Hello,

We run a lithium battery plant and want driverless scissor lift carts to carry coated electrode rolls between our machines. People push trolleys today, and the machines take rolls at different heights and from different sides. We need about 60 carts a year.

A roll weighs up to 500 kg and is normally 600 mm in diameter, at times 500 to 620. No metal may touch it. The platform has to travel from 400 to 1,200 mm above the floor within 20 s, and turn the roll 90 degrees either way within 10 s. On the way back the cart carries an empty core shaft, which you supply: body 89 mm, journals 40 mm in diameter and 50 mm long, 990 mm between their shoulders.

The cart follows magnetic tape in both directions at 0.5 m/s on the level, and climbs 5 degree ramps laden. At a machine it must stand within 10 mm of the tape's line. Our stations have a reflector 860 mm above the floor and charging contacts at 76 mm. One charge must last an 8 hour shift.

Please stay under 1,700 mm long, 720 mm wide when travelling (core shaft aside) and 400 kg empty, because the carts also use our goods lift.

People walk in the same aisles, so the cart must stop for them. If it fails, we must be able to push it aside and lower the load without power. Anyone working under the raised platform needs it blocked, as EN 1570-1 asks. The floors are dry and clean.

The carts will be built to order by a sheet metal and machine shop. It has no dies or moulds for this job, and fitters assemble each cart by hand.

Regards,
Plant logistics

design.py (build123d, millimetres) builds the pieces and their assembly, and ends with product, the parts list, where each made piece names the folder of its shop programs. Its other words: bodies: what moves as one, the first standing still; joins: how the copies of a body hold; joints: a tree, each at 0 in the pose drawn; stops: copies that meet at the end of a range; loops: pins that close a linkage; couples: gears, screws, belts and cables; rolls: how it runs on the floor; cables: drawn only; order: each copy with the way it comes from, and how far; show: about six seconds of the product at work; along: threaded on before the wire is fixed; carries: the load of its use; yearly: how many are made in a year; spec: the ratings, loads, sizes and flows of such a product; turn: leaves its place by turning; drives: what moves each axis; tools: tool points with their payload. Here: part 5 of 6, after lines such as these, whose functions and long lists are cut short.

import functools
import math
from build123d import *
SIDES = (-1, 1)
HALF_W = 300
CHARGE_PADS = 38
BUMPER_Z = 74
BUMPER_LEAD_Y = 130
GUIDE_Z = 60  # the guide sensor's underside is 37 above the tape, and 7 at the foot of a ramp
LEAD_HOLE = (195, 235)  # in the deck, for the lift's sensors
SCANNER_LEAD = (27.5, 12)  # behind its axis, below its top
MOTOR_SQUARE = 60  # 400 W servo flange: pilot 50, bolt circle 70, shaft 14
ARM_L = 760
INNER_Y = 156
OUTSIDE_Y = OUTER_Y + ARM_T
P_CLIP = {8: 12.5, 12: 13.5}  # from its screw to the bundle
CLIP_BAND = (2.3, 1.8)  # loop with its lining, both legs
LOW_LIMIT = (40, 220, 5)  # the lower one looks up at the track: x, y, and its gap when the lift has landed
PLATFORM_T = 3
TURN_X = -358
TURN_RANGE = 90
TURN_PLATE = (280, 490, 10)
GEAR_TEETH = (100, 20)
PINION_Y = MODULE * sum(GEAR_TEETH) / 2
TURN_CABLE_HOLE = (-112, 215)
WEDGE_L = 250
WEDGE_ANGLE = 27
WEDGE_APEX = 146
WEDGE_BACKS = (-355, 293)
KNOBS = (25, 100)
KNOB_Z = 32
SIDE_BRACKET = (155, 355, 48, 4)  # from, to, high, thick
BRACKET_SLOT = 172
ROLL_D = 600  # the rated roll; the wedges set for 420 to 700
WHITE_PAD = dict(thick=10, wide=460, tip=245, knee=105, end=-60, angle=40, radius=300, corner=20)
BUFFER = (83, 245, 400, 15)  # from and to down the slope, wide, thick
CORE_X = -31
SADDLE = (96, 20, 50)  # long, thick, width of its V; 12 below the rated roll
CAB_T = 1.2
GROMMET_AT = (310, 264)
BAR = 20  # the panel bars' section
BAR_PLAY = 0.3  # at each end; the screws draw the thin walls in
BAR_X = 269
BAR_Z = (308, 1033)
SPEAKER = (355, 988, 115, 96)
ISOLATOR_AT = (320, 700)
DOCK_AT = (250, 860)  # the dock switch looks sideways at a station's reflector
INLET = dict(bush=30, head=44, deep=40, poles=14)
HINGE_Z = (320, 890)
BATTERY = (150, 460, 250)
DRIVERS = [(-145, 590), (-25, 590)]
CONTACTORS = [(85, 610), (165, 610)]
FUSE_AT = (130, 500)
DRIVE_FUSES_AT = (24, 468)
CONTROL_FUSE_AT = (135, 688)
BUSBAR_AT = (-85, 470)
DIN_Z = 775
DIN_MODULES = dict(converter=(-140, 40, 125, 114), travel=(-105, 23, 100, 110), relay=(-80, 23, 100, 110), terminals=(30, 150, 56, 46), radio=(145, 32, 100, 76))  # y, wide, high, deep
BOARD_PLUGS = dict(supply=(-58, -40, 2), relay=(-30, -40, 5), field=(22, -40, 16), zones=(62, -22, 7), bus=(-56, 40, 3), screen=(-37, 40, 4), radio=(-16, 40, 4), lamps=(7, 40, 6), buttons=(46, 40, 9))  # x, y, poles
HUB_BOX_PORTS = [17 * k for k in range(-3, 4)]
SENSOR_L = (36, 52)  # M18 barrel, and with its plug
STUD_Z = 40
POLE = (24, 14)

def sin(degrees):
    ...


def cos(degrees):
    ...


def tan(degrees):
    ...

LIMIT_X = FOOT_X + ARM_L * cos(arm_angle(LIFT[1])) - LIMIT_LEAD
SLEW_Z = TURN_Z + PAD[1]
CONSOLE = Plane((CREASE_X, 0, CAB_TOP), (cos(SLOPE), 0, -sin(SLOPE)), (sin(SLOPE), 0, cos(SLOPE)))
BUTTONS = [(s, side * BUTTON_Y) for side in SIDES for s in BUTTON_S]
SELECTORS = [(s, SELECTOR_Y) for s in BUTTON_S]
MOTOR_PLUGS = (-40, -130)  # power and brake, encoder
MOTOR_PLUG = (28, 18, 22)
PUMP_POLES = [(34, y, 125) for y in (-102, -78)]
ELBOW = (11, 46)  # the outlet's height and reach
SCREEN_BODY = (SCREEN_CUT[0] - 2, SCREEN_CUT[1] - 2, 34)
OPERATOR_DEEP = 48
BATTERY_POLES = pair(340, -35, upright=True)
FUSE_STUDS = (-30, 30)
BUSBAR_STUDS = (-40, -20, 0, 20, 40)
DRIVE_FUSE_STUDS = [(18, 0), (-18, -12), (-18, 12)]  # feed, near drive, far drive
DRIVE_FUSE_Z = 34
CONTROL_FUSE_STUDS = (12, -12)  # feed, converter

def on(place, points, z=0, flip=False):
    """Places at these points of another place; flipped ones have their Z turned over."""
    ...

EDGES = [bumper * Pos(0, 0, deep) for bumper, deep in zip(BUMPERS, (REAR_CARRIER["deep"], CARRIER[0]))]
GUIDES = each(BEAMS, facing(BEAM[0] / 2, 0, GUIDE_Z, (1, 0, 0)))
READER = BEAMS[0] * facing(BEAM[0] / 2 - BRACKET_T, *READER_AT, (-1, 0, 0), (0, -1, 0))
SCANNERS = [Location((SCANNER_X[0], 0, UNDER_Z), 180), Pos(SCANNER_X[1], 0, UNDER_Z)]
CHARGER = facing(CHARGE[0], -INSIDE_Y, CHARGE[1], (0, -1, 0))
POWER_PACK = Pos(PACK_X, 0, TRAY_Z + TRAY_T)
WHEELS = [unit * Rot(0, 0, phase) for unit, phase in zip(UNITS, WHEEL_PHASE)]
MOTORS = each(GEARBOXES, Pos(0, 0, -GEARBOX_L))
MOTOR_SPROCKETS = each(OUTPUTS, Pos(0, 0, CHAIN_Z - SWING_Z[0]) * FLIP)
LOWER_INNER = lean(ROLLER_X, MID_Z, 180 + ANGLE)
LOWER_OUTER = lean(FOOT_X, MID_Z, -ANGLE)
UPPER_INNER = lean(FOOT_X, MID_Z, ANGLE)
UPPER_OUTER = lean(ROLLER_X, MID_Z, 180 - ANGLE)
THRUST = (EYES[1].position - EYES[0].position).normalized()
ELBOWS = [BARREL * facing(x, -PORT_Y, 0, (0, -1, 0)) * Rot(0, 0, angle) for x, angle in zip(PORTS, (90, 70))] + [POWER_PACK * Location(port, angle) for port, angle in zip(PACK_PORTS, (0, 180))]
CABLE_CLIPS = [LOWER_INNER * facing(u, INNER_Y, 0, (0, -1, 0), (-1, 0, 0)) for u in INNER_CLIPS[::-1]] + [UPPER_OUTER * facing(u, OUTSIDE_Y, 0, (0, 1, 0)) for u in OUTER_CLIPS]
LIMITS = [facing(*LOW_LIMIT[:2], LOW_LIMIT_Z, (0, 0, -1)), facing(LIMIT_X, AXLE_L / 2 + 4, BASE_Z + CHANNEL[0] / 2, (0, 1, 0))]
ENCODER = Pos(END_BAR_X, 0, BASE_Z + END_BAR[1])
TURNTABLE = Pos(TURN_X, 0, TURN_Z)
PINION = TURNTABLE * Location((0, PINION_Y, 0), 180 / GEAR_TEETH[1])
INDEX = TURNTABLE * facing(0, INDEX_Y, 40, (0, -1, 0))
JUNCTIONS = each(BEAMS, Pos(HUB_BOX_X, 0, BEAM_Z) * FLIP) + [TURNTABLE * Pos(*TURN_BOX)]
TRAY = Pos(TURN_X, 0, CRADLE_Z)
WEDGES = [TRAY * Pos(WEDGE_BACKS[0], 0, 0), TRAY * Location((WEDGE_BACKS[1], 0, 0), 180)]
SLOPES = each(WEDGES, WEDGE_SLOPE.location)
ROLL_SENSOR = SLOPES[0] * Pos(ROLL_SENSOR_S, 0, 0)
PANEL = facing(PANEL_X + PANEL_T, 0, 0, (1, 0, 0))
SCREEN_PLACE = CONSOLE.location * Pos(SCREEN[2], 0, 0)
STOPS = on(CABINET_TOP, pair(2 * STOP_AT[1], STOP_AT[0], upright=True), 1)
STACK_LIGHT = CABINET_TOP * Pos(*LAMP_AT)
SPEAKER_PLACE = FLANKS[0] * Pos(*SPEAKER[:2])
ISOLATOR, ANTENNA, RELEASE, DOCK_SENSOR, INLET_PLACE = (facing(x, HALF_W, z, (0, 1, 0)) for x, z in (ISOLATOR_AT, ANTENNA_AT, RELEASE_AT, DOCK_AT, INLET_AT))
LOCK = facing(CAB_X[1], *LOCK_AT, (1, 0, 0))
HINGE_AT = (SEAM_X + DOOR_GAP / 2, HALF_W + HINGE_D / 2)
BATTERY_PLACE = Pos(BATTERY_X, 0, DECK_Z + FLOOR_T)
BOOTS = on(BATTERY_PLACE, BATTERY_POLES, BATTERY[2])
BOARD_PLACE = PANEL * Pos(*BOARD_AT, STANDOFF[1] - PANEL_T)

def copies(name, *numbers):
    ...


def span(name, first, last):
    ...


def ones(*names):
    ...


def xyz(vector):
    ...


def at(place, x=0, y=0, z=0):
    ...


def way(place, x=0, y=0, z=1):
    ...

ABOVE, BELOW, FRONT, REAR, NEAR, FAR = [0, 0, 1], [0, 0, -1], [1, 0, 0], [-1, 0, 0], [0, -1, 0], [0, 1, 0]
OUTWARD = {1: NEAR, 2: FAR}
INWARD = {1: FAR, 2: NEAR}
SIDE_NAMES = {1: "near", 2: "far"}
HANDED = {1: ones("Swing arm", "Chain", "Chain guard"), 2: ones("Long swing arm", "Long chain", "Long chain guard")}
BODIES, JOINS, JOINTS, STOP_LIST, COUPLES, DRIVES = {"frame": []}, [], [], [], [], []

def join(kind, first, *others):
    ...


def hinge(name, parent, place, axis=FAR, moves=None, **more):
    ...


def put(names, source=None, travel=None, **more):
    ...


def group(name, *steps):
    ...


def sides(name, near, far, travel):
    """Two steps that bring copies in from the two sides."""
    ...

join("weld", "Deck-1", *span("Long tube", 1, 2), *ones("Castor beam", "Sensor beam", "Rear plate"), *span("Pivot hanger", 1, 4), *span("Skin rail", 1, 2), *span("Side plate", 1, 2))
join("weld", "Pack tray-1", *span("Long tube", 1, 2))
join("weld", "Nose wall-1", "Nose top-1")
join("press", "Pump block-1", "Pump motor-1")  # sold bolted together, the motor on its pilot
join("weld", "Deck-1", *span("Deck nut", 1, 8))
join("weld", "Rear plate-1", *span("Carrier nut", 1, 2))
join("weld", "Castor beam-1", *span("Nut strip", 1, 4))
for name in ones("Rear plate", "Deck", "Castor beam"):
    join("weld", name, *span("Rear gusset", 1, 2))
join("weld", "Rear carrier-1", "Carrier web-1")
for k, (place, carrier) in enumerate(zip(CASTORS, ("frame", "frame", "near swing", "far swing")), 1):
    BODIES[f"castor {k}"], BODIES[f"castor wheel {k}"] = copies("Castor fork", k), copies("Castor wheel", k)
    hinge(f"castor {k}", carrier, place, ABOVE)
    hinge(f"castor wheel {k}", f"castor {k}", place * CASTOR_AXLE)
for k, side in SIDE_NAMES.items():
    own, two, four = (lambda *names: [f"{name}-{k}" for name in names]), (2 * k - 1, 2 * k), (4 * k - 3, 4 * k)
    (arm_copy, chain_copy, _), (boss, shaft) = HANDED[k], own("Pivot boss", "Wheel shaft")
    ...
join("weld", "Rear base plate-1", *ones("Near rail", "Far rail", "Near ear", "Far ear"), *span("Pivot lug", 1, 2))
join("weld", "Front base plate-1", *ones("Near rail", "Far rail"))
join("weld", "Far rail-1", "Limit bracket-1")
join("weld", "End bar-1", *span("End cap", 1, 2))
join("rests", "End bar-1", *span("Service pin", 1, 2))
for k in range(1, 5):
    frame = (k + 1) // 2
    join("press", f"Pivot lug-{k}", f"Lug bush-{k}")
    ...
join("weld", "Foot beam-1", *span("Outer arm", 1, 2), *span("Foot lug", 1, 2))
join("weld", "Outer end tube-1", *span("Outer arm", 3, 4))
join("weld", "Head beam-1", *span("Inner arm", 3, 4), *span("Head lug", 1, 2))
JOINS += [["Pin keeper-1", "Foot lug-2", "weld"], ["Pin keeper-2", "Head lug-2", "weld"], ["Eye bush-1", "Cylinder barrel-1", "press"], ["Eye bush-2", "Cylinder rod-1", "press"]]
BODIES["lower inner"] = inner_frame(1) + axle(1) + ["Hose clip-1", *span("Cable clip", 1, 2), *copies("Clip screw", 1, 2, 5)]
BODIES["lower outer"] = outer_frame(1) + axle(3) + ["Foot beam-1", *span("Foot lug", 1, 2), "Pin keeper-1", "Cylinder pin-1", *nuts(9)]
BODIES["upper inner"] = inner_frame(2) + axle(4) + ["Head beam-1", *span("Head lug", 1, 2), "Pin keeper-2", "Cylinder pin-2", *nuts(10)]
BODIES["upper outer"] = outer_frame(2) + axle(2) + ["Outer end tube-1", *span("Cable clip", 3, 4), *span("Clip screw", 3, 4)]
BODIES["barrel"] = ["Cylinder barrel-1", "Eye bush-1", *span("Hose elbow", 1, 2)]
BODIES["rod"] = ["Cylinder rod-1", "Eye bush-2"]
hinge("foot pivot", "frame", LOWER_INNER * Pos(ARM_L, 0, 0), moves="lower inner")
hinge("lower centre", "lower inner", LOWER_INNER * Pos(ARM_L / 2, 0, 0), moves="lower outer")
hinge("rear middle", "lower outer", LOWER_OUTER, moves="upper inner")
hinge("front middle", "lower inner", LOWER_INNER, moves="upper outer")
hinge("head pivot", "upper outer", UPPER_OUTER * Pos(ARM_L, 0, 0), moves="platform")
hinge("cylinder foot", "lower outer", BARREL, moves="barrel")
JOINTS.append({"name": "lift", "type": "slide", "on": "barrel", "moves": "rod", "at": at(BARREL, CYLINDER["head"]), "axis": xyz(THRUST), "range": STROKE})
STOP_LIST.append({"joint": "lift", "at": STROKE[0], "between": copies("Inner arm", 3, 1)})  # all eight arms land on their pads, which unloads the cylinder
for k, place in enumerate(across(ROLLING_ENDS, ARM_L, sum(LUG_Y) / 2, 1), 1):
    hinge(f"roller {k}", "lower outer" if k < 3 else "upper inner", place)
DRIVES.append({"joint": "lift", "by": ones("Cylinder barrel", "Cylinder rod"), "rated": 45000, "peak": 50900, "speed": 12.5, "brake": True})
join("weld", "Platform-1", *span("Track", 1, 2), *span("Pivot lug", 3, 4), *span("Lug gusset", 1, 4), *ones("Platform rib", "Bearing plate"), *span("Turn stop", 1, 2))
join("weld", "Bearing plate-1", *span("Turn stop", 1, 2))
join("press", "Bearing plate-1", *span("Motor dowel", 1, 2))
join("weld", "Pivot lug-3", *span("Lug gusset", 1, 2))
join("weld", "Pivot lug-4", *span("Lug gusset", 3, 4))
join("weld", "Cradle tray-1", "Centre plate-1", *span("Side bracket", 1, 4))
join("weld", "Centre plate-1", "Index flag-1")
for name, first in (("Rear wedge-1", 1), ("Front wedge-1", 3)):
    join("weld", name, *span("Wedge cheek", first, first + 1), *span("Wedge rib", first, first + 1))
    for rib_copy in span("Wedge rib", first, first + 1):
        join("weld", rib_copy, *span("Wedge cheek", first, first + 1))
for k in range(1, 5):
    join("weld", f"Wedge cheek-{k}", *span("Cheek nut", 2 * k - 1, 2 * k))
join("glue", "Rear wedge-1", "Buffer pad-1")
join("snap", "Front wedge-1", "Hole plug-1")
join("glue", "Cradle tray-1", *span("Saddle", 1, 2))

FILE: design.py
join("glue", "Core tube-1", *span("Core end", 1, 2))
JOINS += [["Core tube-1", saddle_copy, "rests"] for saddle_copy in span("Saddle", 1, 2)]
BODIES["platform"] = [*ones("Platform", "Platform rib", "Bearing plate", "Bearing pad", "Slewing inner ring", "Turn motor", "Index bracket", "Index switch", "Platform grommet", "Wire anchor", "Anchor nut"), *span("Track", 1, 2), *span("Pivot lug", 3, 4),
                      *span("Lug gusset", 1, 4), *span("Lug bush", 3, 4), *span("Inner ring screw", 1, 12), *span("Turn motor screw", 1, 4), *span("Index screw", 1, 2), *span("Index nut", 1, 2), "Junction box-3", *span("Junction screw", 5, 6),
                      *(c for name in ("Turn stop", "Buffer stud", "Turn buffer", "Motor dowel") for c in span(name, 1, 2))]
BODIES["pinion"] = ones("Turn motor shaft", "Pinion", "Pinion screw")
BODIES["cradle"] = [*ones("Slewing outer ring", "Ring gear", "Cradle tray", "Centre plate", "Index flag", "Core tube"),
                    *(c for name, count in {"Outer ring screw": 12, "Side bracket": 4, "Cradle screw": 8, "Saddle": 2, "Core end": 2}.items() for c in span(name, 1, count))]
wedge_body = lambda k: [c for name, count in {"Wedge cheek": 2, "Wedge rib": 2, "Cheek nut": 4, "Star knob": 4}.items() for c in span(name, count * (k - 1) + 1, count * k)]
BODIES["rear wedge"] = ones("Rear wedge", "Buffer pad", "Photoelectric switch") + span("Sensor nut", 1, 2) + wedge_body(1)
BODIES["front wedge"] = ones("Front wedge", "White pad", "Hole plug") + span("Pad screw", 1, 4) + span("Pad nut", 1, 4) + wedge_body(2)
hinge("turn", "platform", Pos(TURN_X, 0, SLEW_Z), ABOVE, "cradle", range=[-TURN_RANGE, TURN_RANGE])
hinge("pinion", "platform", PINION * Pos(0, 0, 30), ABOVE)
COUPLES.append({"follows": "pinion", "drive": "turn", "ratio": -GEAR_TEETH[0] / GEAR_TEETH[1], "between": ones("Pinion", "Ring gear")})
DRIVES.append({"joint": "turn", "by": ones("Turn motor", "Turn motor shaft"), "rated": 50, "peak": 90, "speed": 12, "brake": True})  # its "brake" is the self-locking worm
STUD_IN, STUD_OUT = (sum(SIDE_BRACKET[:2]) / 2 + s * (BRACKET_SLOT - 10) / 2 for s in SIDES)
WEDGE_ENDS = {"rear wedge": {-STUD_OUT - WEDGE_BACKS[0] - KNOBS[0]: ["Star knob-1", "Side bracket-1"], CORE_X - SADDLE[0] / 2 - WEDGE_BACKS[0] - WEDGE_L: ["Rear wedge-1", "Saddle-1"]},
              "front wedge": {STUD_IN - WEDGE_BACKS[1] + KNOBS[1]: ["Star knob-8", "Side bracket-3"], STUD_OUT - WEDGE_BACKS[1] + KNOBS[0]: ["Star knob-7", "Side bracket-3"]}}
for place, (name, ends) in zip(WEDGES, WEDGE_ENDS.items()):
    JOINTS.append({"name": name, "type": "slide", "on": "cradle", "moves": name, "at": at(place, sum(KNOBS) / 2, 0, KNOB_Z), "axis": FRONT, "range": list(ends), "holds_by": ends[min(ends)]})
    STOP_LIST += [{"joint": name, "at": end, "between": between} for end, between in ends.items()]

# Cabinet
DOOR_ANGLE = 200
join("weld", "Cabinet body-1", *ones("Cabinet floor", "Console", "Fascia", "Striker", "Hinge jamb"), *span("Hinge pin", 1, 2))
join("weld", "Cabinet floor-1", "Hinge jamb-1", *span("Battery stop", 1, 2))
join("glue", "Battery strap-1", *span("Strap pad", 1, 2))
join("press", "Battery-1", *span("Pole boot", 1, 2))
join("weld", "Console-1", "Fascia-1")
join("weld", "Door-1", *span("Hinge cap", 1, 2))
join("press", "Electrical plate-1", *span("Standoff", 1, 6))
TIERS = ones("Stack light", "Green lamp", "Amber lamp", "Red lamp", "Lamp cap")
JOINS += [[upper, lower, "press"] for lower, upper in zip(TIERS, TIERS[1:])]  # as sold, each tier locks on the next with a bayonet
join("snap", "Mounting rail-1", *ones("Converter", "Travel relay", "Safety relay", "Terminal row", "Radio"))
BODIES["door"] = [*ones("Door", "Lock body", "Lock screw"), *span("Hinge cap", 1, 2), "Panel nut-14"]
BODIES["lock"] = ones("Lock handle", "Lock cam", "Cam bolt")
hinge("door", "frame", Pos(*HINGE_AT, sum(HINGE_Z) / 2), ABOVE, range=[0, DOOR_ANGLE], after={"lock": 90}, lifts_off=True)
hinge("lock", "door", LOCK, FRONT, holds_by=ones("Lock handle", "Lock body"))
STOP_LIST += [{"joint": "door", "at": angle, "between": ones("Door", "Cabinet body")} for angle in (0, DOOR_ANGLE)]


def drive_unit(k):
    own, out, inside = (lambda *names: [f"{name}-{k}" for name in names]), OUTWARD[k], INWARD[k]
    two, four = (lambda name: span(name, 2 * k - 1, 2 * k)), (lambda name: span(name, 4 * k - 3, 4 * k))
    arm_copy, chain_copy, guard = HANDED[k]
    bearing = lambda n: [f"Bearing inner ring-{n}", f"Bearing outer ring-{n}"]
    return [group(f"hub {k}", put(own("Wheel shaft")), put(bearing(2 * k - 1), out, 140), put(own("Bearing spacer"), out, 120), put(bearing(2 * k), out, 90),
                  put(own("Hub housing"), out, 140), put(own("Bore circlip"), inside, 15)),
            group(f"drive unit {k}", put(arm_copy), put(own("Pivot boss"), out, 45), put(own("Castor pad"), FRONT, 40),
                  put(f"Swing bush-{2 * k - 1}", inside, 30), put(f"Swing bush-{2 * k}", out, 30), put(f"@hub {k}", inside, 110), put(four("Housing screw"), inside, 60),
                  put(own("Gearbox", "Gearbox output", "Gearbox input"), inside, 60), put(four("Gearbox washer"), out, 10), put(four("Gearbox screw"), out, 40),
                  *(put(span("Gearbox nut", n, n + 1), path=[[12 * v for v in inside], [0, 0, rise]]) for n, rise in ((4 * k - 3, 30), (4 * k - 1, -30))),
                  put(own("Drive motor", "Motor rotor"), inside, 40), put(four("Motor screw"), inside, 170), put(own("Hub screw"), ABOVE, 60),
                  put(own("Sprocket spacer"), out, 75), put(own("Wheel key"), way(WHEELS[k - 1], 1, 0, 0), 50), put(own("Wheel sprocket"), out, 65),
                  put(own("Motor sprocket"), out, 35), put(own("Set screw"), way(MOTOR_SPROCKETS[k - 1], 1, 0, 0), 40), put(chain_copy, in_place="opened"),
                  put(two("Guard post"), out, 45), put(guard, out, 80), put(two("Guard screw"), out, 15),
                  put(own("Wheel centre", "Tyre"), out, 50), put(own("Wheel washer"), out, 15), put(own("Lock washer"), out, 15), put(own("Wheel bolt"), out, 35)),
            put(f"@drive unit {k}", BELOW, 180), put(own("Shoulder screw"), out, 170), put(own("Pivot washer"), inside, 30), put(own("Pivot nut"), inside, 30)]


def fasten(pin, source, travel, *seats, **more):
    """A pin, then a washer and a lock nut from each (number, way)."""
    return [put(pin, source, travel, **more), *(put(f"{name}-{k}", side, 40) for k, side in seats for name in ("Pin washer", "Lock nut"))]


def mid_pivot(k):
    """A mid shaft, its keeper, then its washers and nuts."""
    shaft, *rest = fasten(f"Mid shaft-{k}", NEAR, 460, (2 * k - 1, NEAR), (2 * k, FAR))
    return [shaft, put(f"Shaft keeper-{k}", FAR, 45), put(f"Keeper screw-{k}", FAR, 30), *rest]


def from_inside(names, source, travel):
    """Through the door's opening, up to their place under the console."""
    return put(names, path=[[travel * v for v in source], [0, 0, -200], [300, 0, 0]])


def swung_in(k, up):
    """A panel bar passes the door's opening aslant, then is swung level."""
    pivot = [BAR_X, HALF_W - CAB_T - BAR_PLAY, BAR_Z[k - 1] + up * BAR / 2]
    return put(f"Panel bar-{k}", path=[[0, -40, 60 * up], [260, 0, 0]], turn={"at": pivot, "axis": FRONT, "angle": -40 * up})


def welded_inner(k, *lugs):
    return [put(f"Mid tube-{k}"), put(f"Inner arm-{2 * k - 1}", NEAR, 10), put([f"Inner end tube-{k}", *["Head beam-1"] * (k - 1)], FAR, 10), put(f"Inner arm-{2 * k}", FAR, 10),
            *lugs, *sides("Flanged bush", (4 * k - 3, 4 * k - 1), (4 * k - 2, 4 * k), 20)]


def rolling_end(k, spacer, first):
    rollers = (2 * k - 5, 2 * k - 4)
    return [put(f"End axle-{k}", NEAR, 460), *sides(spacer, [first], [first + 1], 60), *(group(f"roller {n}", put(f"Roller-{n}"), put(f"Roller bush-{n}", NEAR, 25)) for n in rollers),
            put(f"@roller {rollers[0]}", NEAR, 30), put(f"@roller {rollers[1]}", FAR, 30), *sides("Axle shim", [2 * k - 1], [2 * k], 10), *sides("Axle circlip", [2 * k - 1], [2 * k], 10)]


def wedge(k, name):
    left, right = way(WEDGES[k - 1], 0, 1, 0), way(WEDGES[k - 1], 0, -1, 0)
    return [put(f"{name}-1"), put(span("Wedge rib", 2 * k - 1, 2 * k), BELOW, 150), put(f"Wedge cheek-{2 * k}", left, 10), put(f"Wedge cheek-{2 * k - 1}", right, 10),
            put(span("Cheek nut", 4 * k - 3, 4 * k - 2), left, 10), put(span("Cheek nut", 4 * k - 1, 4 * k), right, 10)]


def between_nuts(k, switch, place):
    return [put(f"{switch}-1", way(place), 60), put(f"Sensor nut-{2 * k - 1}", way(place), 15), put(f"Sensor nut-{2 * k}", way(place, z=-1), 50)]


FACE, BACK = way(CONSOLE.location), way(CONSOLE.location, z=-1)
REAR_SLOPE, FRONT_SLOPE = map(way, SLOPES)
ROLL_Z = WEDGE_APEX - (WEDGE_BACKS[1] - CORE_X) * tan(WEDGE_ANGLE) + (ROLL_D + BUFFER[3] + WHITE_PAD["thick"]) / 2 / cos(WEDGE_ANGLE)
ROLL_S = (WEDGE_BACKS[1] - CORE_X) * cos(WEDGE_ANGLE) - (ROLL_Z - WEDGE_APEX) * sin(WEDGE_ANGLE)  # the roll lies this far down each slope
PAYLOAD = 500
ORDER = [
    put("Deck-1"), put(span("Deck nut", 1, 8), BELOW, 10),
    group("castor beam", put("Castor beam-1"), *sides("Nut strip", (1, 2), (3, 4), 120)),
    put("@castor beam", BELOW, 20), put("Sensor beam-1", BELOW, 20), put(span("Long tube", 1, 2), BELOW, 50), put([*span("Pivot hanger", 1, 4), "Pack tray-1"], BELOW, 50),
    put([*span("Skin rail", 1, 2), *span("Side plate", 1, 2)], BELOW, 50), group("rear plate", put("Rear plate-1"), put(span("Carrier nut", 1, 2), FRONT, 10)), put("@rear plate", BELOW, 50),
    put(span("Rear gusset", 1, 2), BELOW, 160), put(span("Rear grommet", 1, 2), REAR, 10), put(span("Scanner", 1, 2), BELOW, 20), put(span("Scanner screw", 1, 4), ABOVE, 20),
    group("rear bumper", put("Rear carrier-1"), put("Carrier web-1", BELOW, 10), put(ones("Rear edge rail", "Rear safety edge"), REAR, 100), put(span("Rear edge screw", 1, 3), FRONT, 120)),
    put("@rear bumper", REAR, 20), put(span("Carrier bolt", 1, 2), path=[[-25, 0, 0], [0, 0, 40]]),
    *drive_unit(1), *drive_unit(2),
    *(put([f"{name}-{k}" for name in ("Castor plate", "Castor fork", "Castor wheel")], BELOW, 140) for k in range(1, 5)), put(span("Castor bolt", 1, 16), BELOW, 140),
    group("rear sensors", put("Sensor bracket-1"), put("Guide sensor-1", REAR, 20), put(span("Guide screw", 1, 2), REAR, 50),
          put("Station reader-1", FRONT, 20), put(span("Reader screw", 1, 2), FRONT, 60)),
    group("front sensors", put("Sensor bracket-2"), put("Guide sensor-2", FRONT, 20), put(span("Guide screw", 3, 4), FRONT, 25)),
    put(span("Junction box", 1, 2), BELOW, 140), put("@rear sensors", BELOW, 140), put("@front sensors", BELOW, 140), put(span("Bracket screw", 1, 4) + span("Junction screw", 1, 4), BELOW, 140),
    group("power pack", put(ones("Pump block", "Pump motor", "Oil tank")), put(span("Hose elbow", 3, 4), ABOVE, 20)),
    put("@power pack", ABOVE, 160), put(span("Pack bolt", 1, 2), BELOW, 60),

    group("lift base", put(ones("Rear base plate", "Front base plate")), put(span("Pivot lug", 1, 2), ABOVE, 20), put(ones("Near rail", "Far rail"), ABOVE, 60), put(ones("Near ear", "Far ear"), ABOVE, 80),
          put("Limit bracket-1", FAR, 50), put("Lug bush-1", FAR, 25), put("Lug bush-2", NEAR, 25)),
    put("@lift base", ABOVE, 30), put(span("Base bolt", 1, 8), ABOVE, 110),
    group("lower inner", *welded_inner(1)),
    group("upper inner", *welded_inner(2, put(span("Head lug", 1, 2), way(UPPER_INNER, 1, 0, 1), 80), put("Pin keeper-2", FAR, 10))),
    group("upper outer", put("Outer end tube-1"), *sides("Outer arm", [3], [4], 10)),
    group("scissor", put("Foot beam-1"), *sides("Outer arm", [1], [2], 10), put(span("Foot lug", 1, 2), way(LOWER_OUTER, -1, 0, 0), 40), put("Pin keeper-1", FAR, 10),
          put("@lower inner", way(UPPER_INNER, 1, 0, 0), 500), *fasten("Centre pin-1", NEAR, 70, (5, FAR)), *fasten("Centre pin-2", FAR, 70, (6, NEAR)),
          group("cylinder", put(ones("Cylinder barrel", "Cylinder rod")), put(span("Eye bush", 1, 2), NEAR, 50)), put("@cylinder", xyz(THRUST), 700), put(span("Hose elbow", 1, 2), NEAR, 20), *fasten("Cylinder pin-1", None, None, (9, NEAR), path=[[0, 121, 0], way(LOWER_OUTER, z=-150)]),
          put("@upper inner", way(UPPER_INNER), 200), *mid_pivot(1), *fasten("Cylinder pin-2", None, None, (10, NEAR), path=[[0, 112, 0], way(UPPER_INNER, z=400)]),
          put("@upper outer", way(UPPER_OUTER, 1, 0, 0), 500), *mid_pivot(2), *fasten("Centre pin-3", NEAR, 70, (7, FAR)), *fasten("Centre pin-4", FAR, 70, (8, NEAR)),
          *sides("Cable clip", (1, 2), (3, 4), 20), put("Hose clip-1", FAR, 20), *sides("Clip screw", (1, 2), (3, 4, 5), 15),
          *rolling_end(3, "Short spacer", 1), *rolling_end(4, "Long spacer", 3)),
    put("@scissor", path=[[260, 0, 0], [0, 0, 150]]), put(span("Long spacer", 1, 2), REAR, 130), put("End axle-1", NEAR, 530),
    *(put(f"{name}-{k}", path=[[0, s * 10, 0], [-130, 0, 0]]) for name in ("Axle shim", "Axle circlip") for k, s in enumerate(SIDES, 1)),
    group("end bar", put("End bar-1"), *sides("End cap", [1], [2], 10)), put("@end bar", FRONT, 60), put(span("End bar bolt", 1, 2), ABOVE, 90), put("Height encoder-1", ABOVE, 20), put(span("Encoder screw", 1, 2), ABOVE, 60),
    put("Limit switch-1", ABOVE, 60), put("Limit nut-1", ABOVE, 25), put("Limit nut-2", BELOW, 35), put("Limit switch-2", FAR, 80), put("Limit nut-3", FAR, 70),
    put(span("Service pin", 1, 2) + span("Lanyard screw", 1, 2), ABOVE, 60),

    group("slewing ring", put(ones("Slewing inner ring", "Slewing outer ring")), put("Ring gear-1", ABOVE, 20), put(span("Outer ring screw", 1, 12), BELOW, 45)),
    group("platform", put("Platform-1"), put([*span("Track", 1, 2), *span("Pivot lug", 3, 4), "Platform rib-1"], BELOW, 70), put(span("Lug gusset", 1, 4), BELOW, 70), put("Bearing plate-1", ABOVE, 20),
          put(span("Turn stop", 1, 2) + span("Motor dowel", 1, 2), ABOVE, 20), put(span("Buffer stud", 1, 2) + span("Turn buffer", 1, 2), NEAR, 25),
          put("Lug bush-3", FAR, 25), put("Lug bush-4", NEAR, 25), put("Platform grommet-1", ABOVE, 20), put("Wire anchor-1", FRONT, 15), put("Anchor nut-1", REAR, 15),
          put(ones("Turn motor", "Turn motor shaft"), ABOVE, 20), put("Pinion-1", ABOVE, 30), put("Pinion screw-1", way(PINION, 0, 1, 0), 15), put(["Index bracket-1", "Junction box-3", "Bearing pad-1"], ABOVE, 70),
          put(span("Turn motor screw", 1, 4) + span("Index screw", 1, 2) + span("Junction screw", 5, 6), ABOVE, 70),
          put("Index switch-1", NEAR, 80), put("Index nut-1", FAR, 30), put("Index nut-2", NEAR, 40), put("@slewing ring", ABOVE, 50), put(span("Inner ring screw", 1, 12), BELOW, 110)),
    put("@platform", path=[[55, 0, 0], [0, 0, 100]]), put(span("Short spacer", 3, 4), path=[[-35, 0, 0], [0, 0, -60], [-100, 0, 0]]), put("End axle-2", FAR, 500),
    *(put(f"{name}-{k}", path=[[0, s * 10, 0], [0, 0, -60]]) for name in ("Axle shim", "Axle circlip") for k, s in enumerate(SIDES, 3)),
    group("cradle", put("Cradle tray-1"), put("Centre plate-1", BELOW, 70), put("Index flag-1", BELOW, 60), put(span("Side bracket", 1, 4), ABOVE, 20)),
    put("@cradle", ABOVE, 80), put(span("Cradle screw", 1, 8), ABOVE, 80), put(span("Saddle", 1, 2), ABOVE, 60),
    group("rear wedge", *wedge(1, "Rear wedge"), *between_nuts(1, "Photoelectric switch", ROLL_SENSOR), put("Buffer pad-1", REAR_SLOPE, 20)),
    group("front wedge", *wedge(2, "Front wedge"), put("Hole plug-1", FRONT, 15), put("White pad-1", FRONT_SLOPE, 20), put(span("Pad screw", 1, 4), FRONT_SLOPE, 30), put(span("Pad nut", 1, 4), way(SLOPES[1], z=-1), 15)),
    put("@rear wedge", ABOVE, 60), put("@front wedge", ABOVE, 60), *sides("Star knob", (1, 2, 7, 8), (3, 4, 5, 6), 60),
    group("core shaft", put("Core tube-1"), *sides("Core end", [1], [2], 90)), put("@core shaft", ABOVE, 220),

    put("Near skin-1", NEAR, 60), put("Far skin-1", FAR, 60), *sides("Skin screw", range(1, 8), range(8, 15), 15),
    put(["Charging block-1", *span("Charging contact", 1, 2)], NEAR, 40), put(span("Charging screw", 1, 2), NEAR, 20),
    group("nose", put("Nose wall-1"), put("Nose top-1", ABOVE, 10), put("Nose grommet-1", FRONT, 10), put("Bumper carrier-1", FRONT, 20), put(ones("Edge rail", "Safety edge"), FRONT, 20), put(span("Bumper screw", 1, 3), REAR, 40)),
    put("@nose", FRONT, 320), put(span("Nose screw", 1, 2), ABOVE, 15), *sides("Nose bolt", [1], [2], 15),
    group("cabinet", put("Cabinet body-1"), put("Cabinet floor-1", BELOW, 10), put(span("Battery stop", 1, 2), ABOVE, 20), put(ones("Striker", "Hinge jamb"), FRONT, 70), put("Fascia-1", FRONT, 70), put("Console-1", ABOVE, 150), put(span("Hinge pin", 1, 2), FAR, 10), put(span("Grommet", 1, 2), BELOW, 15),
          put(ones("Touch screen", "Screen glass"), FACE, 50), from_inside(copies("Screen clamp", 1, 3), NEAR, 8), from_inside(copies("Screen clamp", 2, 4), FAR, 8),
          from_inside(span("Clamp screw", 1, 4), BACK, 30), put(span("Legend plate", 1, 6), FACE, 10), put(span("Legend plate", 7, 8), ABOVE, 10),
          put([*span("Push button", 1, 6), *span("Green lens", 1, 4), *span("Orange lens", 1, 2), "Selector switch-1", *span("Hold switch", 1, 2)], FACE, 60), from_inside(span("Panel nut", 1, 9), BACK, 60),
          put([*span("Stop button", 1, 2), *span("Stop head", 1, 2), *TIERS], ABOVE, 60), put(span("Panel nut", 10, 12), BELOW, 60),
          put("Antenna-1", FAR, 20), put("Panel nut-13", NEAR, 20), put("Isolator-1", path=[[0, -60, 0], [240, 0, 0]]), put("Panel nut-15", FAR, 20), put("Isolator key-1", FAR, 25),
          put("Release body-1", path=[[0, -60, 0], [0, 0, 60], [200, 0, 0]]), put("Panel nut-16", FAR, 20), put("Release handle-1", FAR, 40),
          *between_nuts(2, "Dock switch", DOCK_SENSOR), put("Charging socket-1", FAR, 50), put("Socket nut-1", NEAR, 50),
          put("Speaker-1", NEAR, 45), put(span("Speaker screw", 1, 4), FAR, 45),
          swung_in(1, 1), swung_in(2, -1), *sides("Bar screw", (1, 2), (3, 4), 20)),
    put("@cabinet", ABOVE, 1400),
    *(put(copies(name, *range(k, 9, 2)), path=[[0, 0, 20], [60 * v for v in INWARD[k]], [300, 0, 0]]) for name in ("Floor washer", "Floor bolt") for k in SIDE_NAMES),
    group("electrical plate", put("Electrical plate-1"), put(span("Standoff", 1, 6), REAR, 15), put([*span("Servo driver", 1, 2), *span("Contactor", 1, 2), *ones("Fuse", "Drive fuses", "Control fuse", "Busbar", "Mounting rail", "Controller board")], FRONT, 20),
          put([*span("Device screw", 1, 16), *span("Rail screw", 1, 2), *span("Board screw", 1, 6)], FRONT, 80), put(ones("Converter", "Travel relay", "Safety relay", "Terminal row", "Radio"), FRONT, 20)),
    put("@electrical plate", path=[[10, 0, 0], [0, 0, -30], [260, 0, 0]]), put(span("Plate screw", 1, 4), path=[[20, 0, 0], [0, 0, -30], [260, 0, 0]]),
    put("Battery-1", path=[[0, 0, 11], [420, 0, 0]]), put(span("Pole boot", 1, 2), path=[[0, 0, 16], [200, 0, 0]]),
    group("battery strap", put("Battery strap-1"), put(span("Strap pad", 1, 2), BELOW, 20)), put("@battery strap", path=[[0, 0, 20], [200, 0, 0]]), put(span("Strap bolt", 1, 2), ABOVE, 20),
    group("door", put("Door-1"), put(span("Hinge cap", 1, 2), FAR, 10), put(ones("Lock body", "Lock handle"), FRONT, 75), put(["Panel nut-14", "Lock screw-1"], REAR, 75), put("Lock cam-1", REAR, 20), put("Cam bolt-1", REAR, 20)),
    put("@door", ABOVE, 30, turn={"at": [*HINGE_AT, 0], "axis": ABOVE, "angle": 170}),
]


# ---------------------------------------------------------------- Cables and hoses

def cable(d, finish, *stations):
    """A run through its corners, each bent at four diameters. A body's name says on what the points after it lie; a (point, direction) is passed as it stands."""
    body, points = "frame", []
    for station in stations:
        if isinstance(station, str):
            body = station
        else:
            points.append((body, *(map(Vector, station) if len(tuple(station)) == 2 else (Vector(station), None))))
    through = []
    for k, (body, point, heading) in enumerate(points):
        before, after = (point - points[k - 1][1] if k else None), (points[k + 1][1] - point if k + 1 < len(points) else None)
        if heading or not (before and after):
            through.append([body, xyz(point), xyz((heading or before or after).normalized())])
            continue
        room = min(before.length * (0.95 if k == 1 else 0.49), after.length * (0.95 if k + 2 == len(points) else 0.49))
        back = min(4 * d * tan(max(before.get_angle(after), 30) / 2), room)
        through += [[body, xyz(point + s * back * leg.normalized()), xyz(leg.normalized())] for s, leg in ((-1, before), (1, after))]
    return {"d": d, "finish": finish, "through": through}


def plate(y, z, out):
    """A point in front of the electrical plate."""
    return at(PANEL, y, z, out)


def plug(name, out, along=0):
    """Over one of the board's connectors."""
    return at(BOARD_PLACE, BOARD_PLUGS[name][0] + along, BOARD_PLUGS[name][1], out)


def module(kind, side, beyond, out, along=0):
    """Above (side 1) or below (-1) a module on the mounting rail."""
    y, _, high, _ = DIN_MODULES[kind]
    return plate(y + along, DIN_Z + side * (high / 2 + beyond), out)


def driver(k, side, beyond, along):
    """Above a servo driver's sockets (side 1) or below its terminals (-1)."""
    return plate(DRIVERS[k][0] + along, DRIVERS[k][1] + (64 + beyond if side > 0 else -66 - beyond), 47 if side > 0 else 50)


def socket(box, k, beyond):
    """The last stretch into a junction box."""
    return [at(JUNCTIONS[box], -35 - run, HUB_BOX_PORTS[k], 12) for run in (beyond, 0)]


def lane(side, k, z):
    """One of six ways through a floor grommet."""
    x, y = LANES[k]
    return [GROMMET_AT[0] + x, side * (GROMMET_AT[1] + y), z]


def riser(side, k, top, bottom):
    return [lane(side, k, top), lane(side, k, bottom)]


def behind(place, beyond, along=0, aside=0):
    """Behind the terminals of a control on the console."""
    return at(place, along, aside, -OPERATOR_DEEP - beyond)


def outlet(k):
    return at(ELBOWS[k], ELBOW[1], 0, ELBOW[0]), way(ELBOWS[k], 1, 0, 0)


def backward(station):
    return station[0], [-v for v in station[1]]


def on_table(x, y, z):
    return at(TURNTABLE, x, y, z)


def clipped(clip, d):
    """Through a P-clip."""
    return [(at(clip, s * 8, P_CLIP[d], d / 2 + CLIP_BAND[0]), way(clip, 1, 0, 0)) for s in SIDES]


def cradle_lead():
    """From the roll sensor round a loop that lets its wedge slide, down through the bearing, and up again to the platform's junction box."""
    under, (x, y), loop = -TURN_PLATE[2] - PLATFORM_T - 3, TURN_CABLE_HOLE, -270
    return cable(4, LEAD_GREY, "rear wedge", *(at(ROLL_SENSOR, z=8 - SENSOR_L[1] - beyond) for beyond in (0, 22)), at(TRAY, loop, 30, 6), (at(TRAY, loop, 120, 6), FAR),
                 "cradle", (at(TRAY, loop + 80, 120, 6), NEAR), at(TRAY, loop + 80, 0, 6), at(TRAY, -6, 0, 6),
                 "platform", on_table(-6, 0, under - 10), on_table(-6, 80, under - 10), on_table(-6, 125, under), on_table(-6, y - 5, under), on_table(x + 60, y - 5, under),
                 on_table(x + 32, y - 5, under - 14), on_table(x + 3, y - 5, under - 14), on_table(x + 3, y - 5, 22), on_table(-181, 120, 22), *socket(2, 6, 24))


RED, BLUE, LEAD_GREY, LEAD_BLACK, LEAD_ORANGE = "red rubber", "#1b3f8f rubber", "grey rubber", "black rubber", "#d9701c rubber"
LANES = [(5, -12), (-5, -12), (9, 0), (-9, 0), (5, 12), (-5, 12)]  # ahead, outward
pole = lambda k, beyond: at(BOOTS[k], POLE[0] / 2 + beyond, 0, POLE[1] / 2 + 1)
inlet_pole = lambda s: [at(INLET_PLACE, 0, s * INLET["poles"] / 2, -INLET["deep"] - beyond) for beyond in (0, 32)]
scanner_lead = lambda k, run: [at(SCANNERS[k], -SCANNER_LEAD[0] - beyond, 0, -SCANNER_LEAD[1]) for beyond in (0, run)]
FUSE_OUT, FUSE_IN = (FUSE_AT[0] + y for y in FUSE_STUDS)
drive_fuse = lambda k, out, up=0: plate(DRIVE_FUSES_AT[0] + DRIVE_FUSE_STUDS[k][0], DRIVE_FUSES_AT[1] + DRIVE_FUSE_STUDS[k][1] + up, out)
BUS = [BUSBAR_AT[0] + y for y in BUSBAR_STUDS]
control_fuse = lambda k, out: plate(CONTROL_FUSE_AT[0] + CONTROL_FUSE_STUDS[k], CONTROL_FUSE_AT[1], out)
(MAIN_Y, MAIN_Z), (DOCK_Y, _) = CONTACTORS
POLE_PLUS, POLE_MINUS = (Vector(at(POWER_PACK, *pole)) for pole in PUMP_POLES)
CONTROLS = on(CONSOLE.location, BUTTONS, 1) + on(CONSOLE.location, SELECTORS)
PLUG_TOP = 9.5
ARM_SIDE = 30  # between its clips the platform cable passes the pivots this far from the arms' middle line
LIMIT_WAYS = [[(LOW_LIMIT[0] + 34, 236, 258), (LOW_LIMIT[0] + 70, 290, 212)], [(LIMIT_X + 40, 294, 230)]]
motor_plug = lambda k, n, ahead=0, up=0: at(MOTORS[k], (1 - 2 * k) * ahead, (MOTOR_SQUARE + MOTOR_PLUG[1]) / 2 + up, MOTOR_PLUGS[n])
power_plug = lambda k: [motor_plug(k, 0, MOTOR_PLUG[0] / 2 + beyond) for beyond in (60, 0)]
encoder_plug = lambda k: [motor_plug(k, 1, up=MOTOR_PLUG[1] / 2 + beyond) for beyond in (34, 0)]

# Supply rails
#   Battery 24 V, 100 A: battery, 100 A fuse, isolator, main contactor, 25 mm2; return by the minus busbar. Charging contacts, 60 A: 16 mm2, through the docking contactor.
#   Charging socket, 50 A: 16 mm2 straight to the 100 A fuse and the busbar, so a flat battery is charged where the cart stands.
#   Drives 24 V, 100 A, behind the main contactor: two servo drivers, 25 A each on 6 mm2 behind a 40 A fuse; pump motor, 50 A on 16 mm2, switched by its start solenoid.
#   Controls 24 V, 10 A, ahead of the main contactor: 16 mm2 to a 20 A fuse, 2.5 mm2 to the converter, fused terminal row; feeds board, screen, radio, both relays, brake release and the three junction boxes.
#   Safe 24 V, 2 A: from the board through a contact of the safety relay and back.
#   Up and down 24 V, 1 A each: the only supplies of start solenoid and lowering valve; from the safe rail through the held raise or lower button, or through the board's dock relay.
#   Travel 24 V, 0.1 A: the only supply of the drivers' enable; from the safe rail through the travel relay.
# Drivers and inputs
#   Drive motors and their brakes: servo drivers, orange cables of 4 x 4 mm2 with a brake pair; encoders: the same drivers, grey cables; the drivers take their orders by CAN.
#   Start solenoid, lowering valve: protected board outputs switch their minus, by the rear trunk and junction box. The board reads both ends of each coil back, and has a watchdog.
#   Turn motor with its encoder and driver, 2.5 A: platform trunk, fed through the safety relay, orders by CAN.
#   Guide sensors, station reader, height encoder, battery management: CAN. Limit, index, roll and dock switches, each edge and each scanner's zones: board inputs.
#   Stack light, speaker, docking contactor, button lamps, each scanner's zone select: board outputs. Far buttons, mode selector, hold switches: board inputs. Screen, radio: RS-485. There is no fan.
# Stopping and freeing
#   Both stop buttons: safety relay, which drops the main contactor and the safe rail, so the brakes and the lowering valve close. Only the near orange button, wired to the relay, resets it.
#   Both safety edges and both scanners' stop contacts: travel relay, which drops the travel rail alone and comes back by itself. Lift and turntable work on with someone at the console.
#   The leading stop zone reaches 300 beyond its edge and 100 beyond each side, three times the stopping distance. The board selects the short zone, 40 beyond the cart, at the trailing end,
#   and at both ends for docking at 0.1 m/s; a dead select line gives the full zone. A tag before each ramp sets 0.2 m/s, from which the laden cart stops in 55 backing downhill.
#   The upper hold switch overrides the travel relay: the far green buttons then creep the cart at 0.1 m/s, but not toward a pressed edge.
#   The middle hold switch feeds both brakes from the control rail through diodes, also with the main contactor open, and the cart can be pushed.
#   The scissor is open, so it moves only while a near green button is held or the cart is docked, with the alarm sounding.
#   Docked: the dock switch sees a station's reflector and feeds the dock relay's coil, and the board, with the reader over that station's tag, switches its minus.
#   The lower limit switch frees travel, and the valve then stays open until the arms have landed; the upper one stops the pump. Without power, the handle on the cabinet pulls the valve open.
CABLES = [
    # Battery, fuse, isolator, contactors
    cable(9, RED, pole(1, 0), pole(1, 42), plate(FUSE_IN, FUSE_AT[1], 100), plate(FUSE_IN, FUSE_AT[1], STUD_Z)),
    cable(9, RED, plate(FUSE_OUT, FUSE_AT[1], STUD_Z), plate(FUSE_OUT, FUSE_AT[1], 110), plate(205, 580, 125), plate(205, ISOLATOR_AT[1], 125), (ISOLATOR_AT[0] + 14, 205, ISOLATOR_AT[1]), at(ISOLATOR, 14, 0, -55)),
    cable(9, RED, at(ISOLATOR, -14, 0, -55), (ISOLATOR_AT[0] - 14, 170, ISOLATOR_AT[1]), plate(MAIN_Y + 14, ISOLATOR_AT[1], 66), plate(MAIN_Y + 14, MAIN_Z + 7, 66)),
    cable(9, LEAD_BLACK, pole(0, 0), pole(0, 42), plate(BUS[0], BUSBAR_AT[1] + 6, 100), plate(BUS[0], BUSBAR_AT[1], STUD_Z)),
    cable(7, RED, plate(MAIN_Y - 14, MAIN_Z - 7, 66), plate(MAIN_Y - 14, 560, 66), drive_fuse(0, 29, 40), drive_fuse(0, 29, 5)),

    cable(5, RED, drive_fuse(2, DRIVE_FUSE_Z), drive_fuse(2, 50), driver(1, -1, 0, 31)),
    cable(5, RED, drive_fuse(1, DRIVE_FUSE_Z), drive_fuse(1, 74), plate(-70, 492, 74), driver(0, -1, 30, 30), driver(0, -1, 0, 30)),
    cable(5, LEAD_BLACK, plate(BUS[4], BUSBAR_AT[1] + 6, 34), plate(BUS[4], 495, 38), driver(1, -1, 14, -12), driver(1, -1, 0, -12)),
    cable(5, LEAD_BLACK, plate(BUS[0], BUSBAR_AT[1] + 6, 34), plate(BUS[0], 495, 38), driver(0, -1, 14, 12), driver(0, -1, 0, 12)),
    cable(7, RED, plate(MAIN_Y + 14, MAIN_Z, 72), plate(MAIN_Y + 14, MAIN_Z, 102), control_fuse(0, 80), control_fuse(0, DRIVE_FUSE_Z)),
    cable(4, RED, control_fuse(1, DRIVE_FUSE_Z), control_fuse(1, 52), plate(60, 694, 52), plate(-40, 698, 84), module("converter", -1, 20, 80, 10), module("converter", -1, 0, 80, 10)),
    cable(4, LEAD_BLACK, plate(BUS[2], BUSBAR_AT[1] + 6, 34), plate(BUS[2], 690, 34), module("converter", -1, 22, 40, 10), module("converter", -1, 0, 40, 10)),
    # Pump and charging contacts, by the near grommet
    cable(8, RED, plate(MAIN_Y - 14, MAIN_Z, 72), plate(MAIN_Y - 14, MAIN_Z, 110), plate(-190, 560, 110), *riser(-1, 0, 545, 140), (315, -102, 140), (200, -102, 161), POLE_PLUS + (45, 0, 0), POLE_PLUS),
    cable(8, LEAD_BLACK, plate(BUS[1], BUSBAR_AT[1], STUD_Z), plate(BUS[1], BUSBAR_AT[1], 125), plate(-120, 590, 125), plate(-182, 600, 75), *riser(-1, 1, 585, 150), (305, -130, 155), (240, -78, 163), POLE_MINUS + (45, 0, 0), POLE_MINUS),
    cable(7, RED, plate(DOCK_Y - 14, MAIN_Z, 72), plate(DOCK_Y - 14, MAIN_Z, 140), plate(-200, 630, 140), *riser(-1, 5, 620, 160), at(CHARGER, -CHARGE_PADS / 2, 45, -19), at(CHARGER, -CHARGE_PADS / 2, 5, -19)),
    cable(7, LEAD_BLACK, plate(BUS[3], BUSBAR_AT[1], STUD_Z), plate(BUS[3], BUSBAR_AT[1], 150), plate(-250, BUSBAR_AT[1], 150), *riser(-1, 4, 440, 150), at(CHARGER, CHARGE_PADS / 2, 35, -19), at(CHARGER, CHARGE_PADS / 2, 5, -19)),
    cable(7, RED, plate(DOCK_Y + 14, MAIN_Z - 7, 66), plate(DOCK_Y + 14, 555, 60), plate(FUSE_OUT, 545, 34), plate(FUSE_OUT, FUSE_AT[1] + 6, 34)),
    # Charging socket
    cable(7, RED, *inlet_pole(1), plate(228, 463, 34), plate(FUSE_OUT, 463, 34), plate(FUSE_OUT, FUSE_AT[1] - 6, 34)),
    cable(7, LEAD_BLACK, *inlet_pole(-1), plate(228, 477, 146), plate(BUS[4], 462, 146), plate(BUS[4], BUSBAR_AT[1], STUD_Z)),
    # Drive motors with their brakes, by the near grommet; encoders by the far one
    cable(13, LEAD_ORANGE, driver(0, -1, 0, -28), driver(0, -1, 46, -28), plate(-232, 465, 12), plate(-262, 400, -8), *riser(-1, 3, 300, 120), (301, -62, 120), "near swing", *power_plug(0)),
    cable(13, LEAD_ORANGE, plate(DRIVERS[1][0], 532, 56), plate(DRIVERS[1][0], 532, 150), plate(-160, 520, 150), *riser(-1, 2, 505, 120), (319, 62, 105), (40, 62, 119), "far swing", *power_plug(1)),
    cable(6, LEAD_GREY, driver(0, 1, 0, -28), driver(0, 1, 28, -28), plate(-60, 682, 114), plate(215, 668, 114), *riser(1, 3, 640, 150), (301, 100, 150), (280, 28, 161), "near swing", *encoder_plug(0)),
    cable(6, LEAD_GREY, driver(1, 1, 0, 28), driver(1, 1, 26, 28), plate(60, 660, 104), plate(200, 645, 104), *riser(1, 1, 610, 162), (305, 110, 168), (270, -28, 170), "far swing", *encoder_plug(1)),
    # Controls
    cable(5, LEAD_GREY, module("converter", 1, 0, 40), module("converter", 1, 22, 40), module("terminals", 1, 44, 30, -65), module("terminals", 1, 0, 30, -65)),
    cable(4, LEAD_GREY, module("terminals", 1, 0, 20, -55), module("terminals", 1, 58, 20, -55), plate(-58, 868, 50), plug("supply", 42), plug("supply", PLUG_TOP)),
    cable(6, LEAD_GREY, module("relay", 1, 0, 80), module("relay", 1, 40, 80), plug("relay", 70), plug("relay", PLUG_TOP)),
    cable(8, LEAD_GREY, module("terminals", 1, 0, 30, -8), module("terminals", 1, 32, 30, -8), plate(22, 835, 98), plug("field", 98), plug("field", PLUG_TOP)),
    cable(5, LEAD_GREY, module("terminals", 1, 0, 30, 32), module("terminals", 1, 32, 30, 32), plate(62, 835, 80), plug("zones", 73), plug("zones", PLUG_TOP)),
    cable(4, LEAD_GREY, at(DOCK_SENSOR, z=8 - SENSOR_L[1]), at(DOCK_SENSOR, z=-72), plate(228, DOCK_AT[1], 14), module("terminals", 1, 57, 14, 55), module("terminals", 1, 0, 14, 55)),
    cable(5, LEAD_GREY, module("relay", -1, 0, 30), module("relay", -1, 20, 30), module("terminals", -1, 42, 25, -65), module("terminals", -1, 0, 25, -65)),
    cable(4, BLUE, module("relay", -1, 0, 60), module("relay", -1, 32, 60), plate(40, 690, 25), plate(40, MAIN_Z + 15, 25), plate(MAIN_Y - 25, MAIN_Z + 15, 25)),
    cable(4, BLUE, module("terminals", -1, 0, 20, 68), module("terminals", -1, 36, 20, 68), plate(DOCK_Y + 22, 711, 14), plate(DOCK_Y + 22, MAIN_Z + 19, 14)),
    cable(5, LEAD_GREY, module("terminals", -1, 0, 18, -50), module("terminals", -1, 50, 18, -50), driver(1, 1, 20, 5), driver(1, 1, 0, 5)),
    cable(5, LEAD_GREY, driver(1, 1, 0, -28), driver(1, 1, 20, -28), driver(0, 1, 20, 28), driver(0, 1, 0, 28)),
    cable(5, LEAD_GREY, plug("bus", PLUG_TOP), plug("bus", 125), plate(-56, 860, 125), plate(-56, 720, 165), plate(20, 560, 175), plate(5, 470, 120), at(BATTERY_PLACE, BATTERY_POLES[0][0], 0, BATTERY[2] + 34), at(BATTERY_PLACE, BATTERY_POLES[0][0], 0, BATTERY[2] + 10)),
    cable(5, LEAD_GREY, plug("screen", PLUG_TOP), plug("screen", 55), at(SCREEN_PLACE, 0, -37, -SCREEN_BODY[2] - 45), at(SCREEN_PLACE, 0, -37, -SCREEN_BODY[2])),
    cable(4, LEAD_GREY, plug("radio", PLUG_TOP), plug("radio", 45), plate(125, 900, 45), module("radio", 1, 30, 45, -6), module("radio", 1, 0, 45, -6)),
    cable(3, LEAD_BLACK, module("radio", 1, 0, 39, 8), module("radio", 1, 135, 39, 8), at(ANTENNA, z=-12)),
    cable(5, LEAD_GREY, plug("lamps", PLUG_TOP, 5), plug("lamps", 40, 5), plate(13, 1075, 40), at(STACK_LIGHT, z=-75), at(STACK_LIGHT, z=-14)),
    cable(4, LEAD_GREY, plug("lamps", PLUG_TOP, -6), plug("lamps", 74, -6), plate(-30, SPEAKER[1], 74), at(SPEAKER_PLACE, z=-35)),
    *(cable(5, LEAD_GREY, plug("buttons", PLUG_TOP, 5 * k - 15), plug("buttons", 85 + 3 * k, 5 * k - 15), behind(CONTROLS[k + 2], 45, 3), behind(CONTROLS[k + 2], 0, 3)) for k in (0, 3, 6)),
    *(cable(4, LEAD_GREY, behind(CONTROLS[k + 1], 0, -3), behind(CONTROLS[k + 1], 22, -3), behind(CONTROLS[k], 22, 3), behind(CONTROLS[k], 0, 3)) for k in (0, 1, 3, 4, 6, 7)),
    # Stop circuit
    cable(5, LEAD_GREY, module("relay", 1, 0, 55), module("relay", 1, 30, 55), plate(-190, 900, 30), plate(-190, 1085, 30), behind(STOPS[0], 45, 3), behind(STOPS[0], 0, 3)),
    cable(5, LEAD_GREY, behind(STOPS[0], 0, -3), behind(STOPS[0], 65, -3), behind(STOPS[1], 65, -3), behind(STOPS[1], 0, -3)),
    cable(5, LEAD_GREY, module("terminals", 1, 0, 30, 68), module("terminals", 1, 70, 30, 68), plate(190, 920, 20), plate(190, 1085, 30), behind(STOPS[1], 45, 3), behind(STOPS[1], 0, 3)),
    # Travel relay; reset button, raise and lower buttons, hold switches; brake release
    cable(5, LEAD_GREY, module("travel", 1, 0, 95), module("travel", 1, 58, 95), plug("relay", 92, 7), plug("relay", PLUG_TOP, 7)),
    cable(5, LEAD_GREY, module("travel", -1, 0, 12), module("travel", -1, 22, 12), module("terminals", -1, 44, 12, -58), module("terminals", -1, 0, 12, -58)),
    cable(4, LEAD_GREY, module("relay", 1, 0, 67), module("relay", 1, 45, 67), plate(-150, 920, 67), plate(-150, 1030, 67), behind(CONTROLS[1], 45, 0, 4), behind(CONTROLS[1], 0, 0, 4)),
    cable(4, LEAD_GREY, module("terminals", 1, 0, 12, -70), module("terminals", 1, 62, 12, -70), plate(-170, 865, 12), plate(-170, 1090, 12), behind(CONTROLS[0], 22, -3), behind(CONTROLS[0], 0, -3)),
    cable(4, LEAD_GREY, module("terminals", 1, 0, 10, 45), module("terminals", 1, 68, 10, 45), plate(203, 900, 8), plate(203, 1070, 8), behind(CONTROLS[6], 22, -3), behind(CONTROLS[6], 0, -3)),
    cable(4, BLUE, plate(-30, DIN_Z, 46), plate(-30, DIN_Z, 68), plate(-55, 715, 68), plate(-55, 532, 74), plate(-55, 532, 56)),
    cable(4, BLUE, plate(-63, 532, 56), plate(-63, 532, 74), plate(-110, 532, 74), plate(-110, 532, 56)),
    # Trunks, by the far grommet
    cable(8, LEAD_BLACK, module("terminals", -1, 0, 28, 50), module("terminals", -1, 32, 28, 50), plate(170, 722, 100), plate(235, 620, 100), *riser(1, 0, 560, 130), (322, 130, 124), *socket(1, 0, 48)),
    cable(8, LEAD_BLACK, module("terminals", -1, 0, 28, 30), module("terminals", -1, 42, 28, 30), plate(150, 735, 132), plate(270, 680, 132), *riser(1, 4, 520, 112), (315, 112, 112), (190, 112, 125), (110, 112, 155), (-280, 112, 155), (-330, 138, 166), (-452, 138, 166), *socket(0, 6, 38)),
    cable(8, LEAD_BLACK, module("terminals", -1, 0, 28, 10), module("terminals", -1, 52, 28, 10), plate(130, 740, 148), plate(284, 670, 148), *riser(1, 5, 590, 126), (305, 126, 126), (190, 126, 126), (110, 126, 158), (-280, 126, 158), (-330, 150, 176), (-460, 150, 176),
          (-500, 148, 203), ((-573, 148, 200), REAR), "lower inner", (at(LOWER_INNER, ARM_L - 75, INNER_Y - 8, -ARM_SIDE), way(LOWER_INNER, -1, 0, 0)), *clipped(CABLE_CLIPS[0], 8),
          (at(LOWER_INNER, ARM_L / 2, INNER_Y - 8, -ARM_SIDE), way(LOWER_INNER, -1, 0, 0)), *clipped(CABLE_CLIPS[1], 8), (at(LOWER_INNER, -2, INNER_Y - 19, ARM_SIDE + 2), way(LOWER_INNER, -1, 0, 0)),
          (at(LOWER_INNER, -29, INNER_Y + 8, ARM_SIDE + 7), way(LOWER_INNER, 0, 1, 0)), "upper outer", (at(UPPER_OUTER, -24, OUTSIDE_Y + 9, ARM_SIDE + 2), way(UPPER_OUTER, 0.8, 0, 0.6)),
          (at(UPPER_OUTER, 28, OUTSIDE_Y + 10, ARM_SIDE + 12), way(UPPER_OUTER, 1, 0, 0)), *clipped(CABLE_CLIPS[2], 8), (at(UPPER_OUTER, ARM_L / 2, OUTSIDE_Y + 8, -ARM_SIDE), way(UPPER_OUTER, 1, 0, 0)), *clipped(CABLE_CLIPS[3], 8),
          "platform", (on_table(TURN_CABLE_HOLE[0] - 4, TURN_CABLE_HOLE[1], -15), ABOVE), on_table(TURN_CABLE_HOLE[0] - 4, TURN_CABLE_HOLE[1], 38), on_table(-202, 130, 38), *socket(2, 4, 45)),
    # Front junction box
    cable(5, LEAD_BLACK, at(GUIDES[1], z=-12), (355, 0, GUIDE_Z), *socket(1, 3, 28)),
    cable(5, LEAD_BLACK, *scanner_lead(1, 47), (525, 100, 95), (460, 100, 90), (358, -17, 85), *socket(1, 4, 25)),
    cable(5, LEAD_BLACK, at(EDGES[1], BUMPER_LEAD_Y), (590, BUMPER_LEAD_Y, BUMPER_Z), (540, 104, BUMPER_Z), (440, 100, BUMPER_Z), (356, 17, 70), *socket(1, 2, 27)),
    cable(5, LEAD_BLACK, at(ENCODER, 0, 27, 28), at(ENCODER, 0, 50, 28), (LEAD_HOLE[0] + 7, 80, 266), (LEAD_HOLE[0] + 7, LEAD_HOLE[1] - 5, 240), (LEAD_HOLE[0] + 7, LEAD_HOLE[1] - 5, 137), (LEAD_HOLE[0] + 7, 145, 137), (240, 100, 160), (338, 34, 160), *socket(1, 1, 22)),
    *(cable(4, LEAD_BLACK, at(place, z=SENSOR_L[1]), at(place, z=SENSOR_L[1] + 22 - 8 * k), *LIMIT_WAYS[k], (LEAD_HOLE[0] - 7 + 7 * k, 290, 212 + 18 * k), (LEAD_HOLE[0] - 7 + 7 * k, LEAD_HOLE[1] + 5, 212 + 18 * k),
            (LEAD_HOLE[0] - 7 + 7 * k, LEAD_HOLE[1] + 5, 137), (LEAD_HOLE[0] - 7 + 7 * k, 140, 137), (205 + 12 * k, 85, 152 + 16 * k), (335, -34 - 17 * k, 152 + 11 * k), *socket(1, 5 + k, 22)) for k, place in enumerate(LIMITS)),
    # Rear junction box
    cable(5, LEAD_BLACK, at(GUIDES[0], z=-12), (-466, 0, GUIDE_Z), *socket(0, 3, 27)),
    cable(5, LEAD_BLACK, *scanner_lead(0, 34), (-624, 100, 104), (-530, 100, 90), (-468, 17, 80), *socket(0, 4, 25)),
    cable(5, LEAD_BLACK, at(READER, 0, -25, 52), (-468, 34, 60), *socket(0, 5, 25)),
    cable(5, LEAD_BLACK, at(EDGES[0], BUMPER_LEAD_Y), (-625, -BUMPER_LEAD_Y, BUMPER_Z), (-585, -100, BUMPER_Z), (-468, -17, BUMPER_Z), *socket(0, 2, 25)),
    cable(5, LEAD_BLACK, at(POWER_PACK, -22, -90, 125), at(POWER_PACK, -70, -90, 125), *socket(0, 0, 28)),
    cable(5, LEAD_BLACK, at(POWER_PACK, 70, -17, 80), at(POWER_PACK, 70, -42, 80), at(POWER_PACK, 70, -42, 128), at(POWER_PACK, -72, -38, 128), *socket(0, 1, 30)),
    # Platform's junction box
    cable(6, LEAD_BLACK, "platform", on_table(-32, PINION_Y + 20, 14), on_table(-85, PINION_Y + 20, 14), on_table(-215, 70, 12), *socket(2, 3, 58)),
    cable(4, LEAD_GREY, "platform", at(INDEX, z=SENSOR_L[1] - 23), at(INDEX, z=SENSOR_L[1]), on_table(-100, -232, 12), on_table(-182, -140, 12), *socket(2, 0, 25)),
    cradle_lead(),
    # The lowering valve's pull cable, the service pins' lanyards, the height encoder's wire; pressure and drain hoses, DN6
    cable(5, LEAD_BLACK, at(RELEASE, 0, 40, -24), at(RELEASE, 0, 110, -24), (385, 292, 680), (373, 290, 540), *riser(1, 2, 440, 135), (349, 0, 136), (-205, 0, 152), at(POWER_PACK, 140, 0, 80), at(POWER_PACK, 104, 0, 80)),
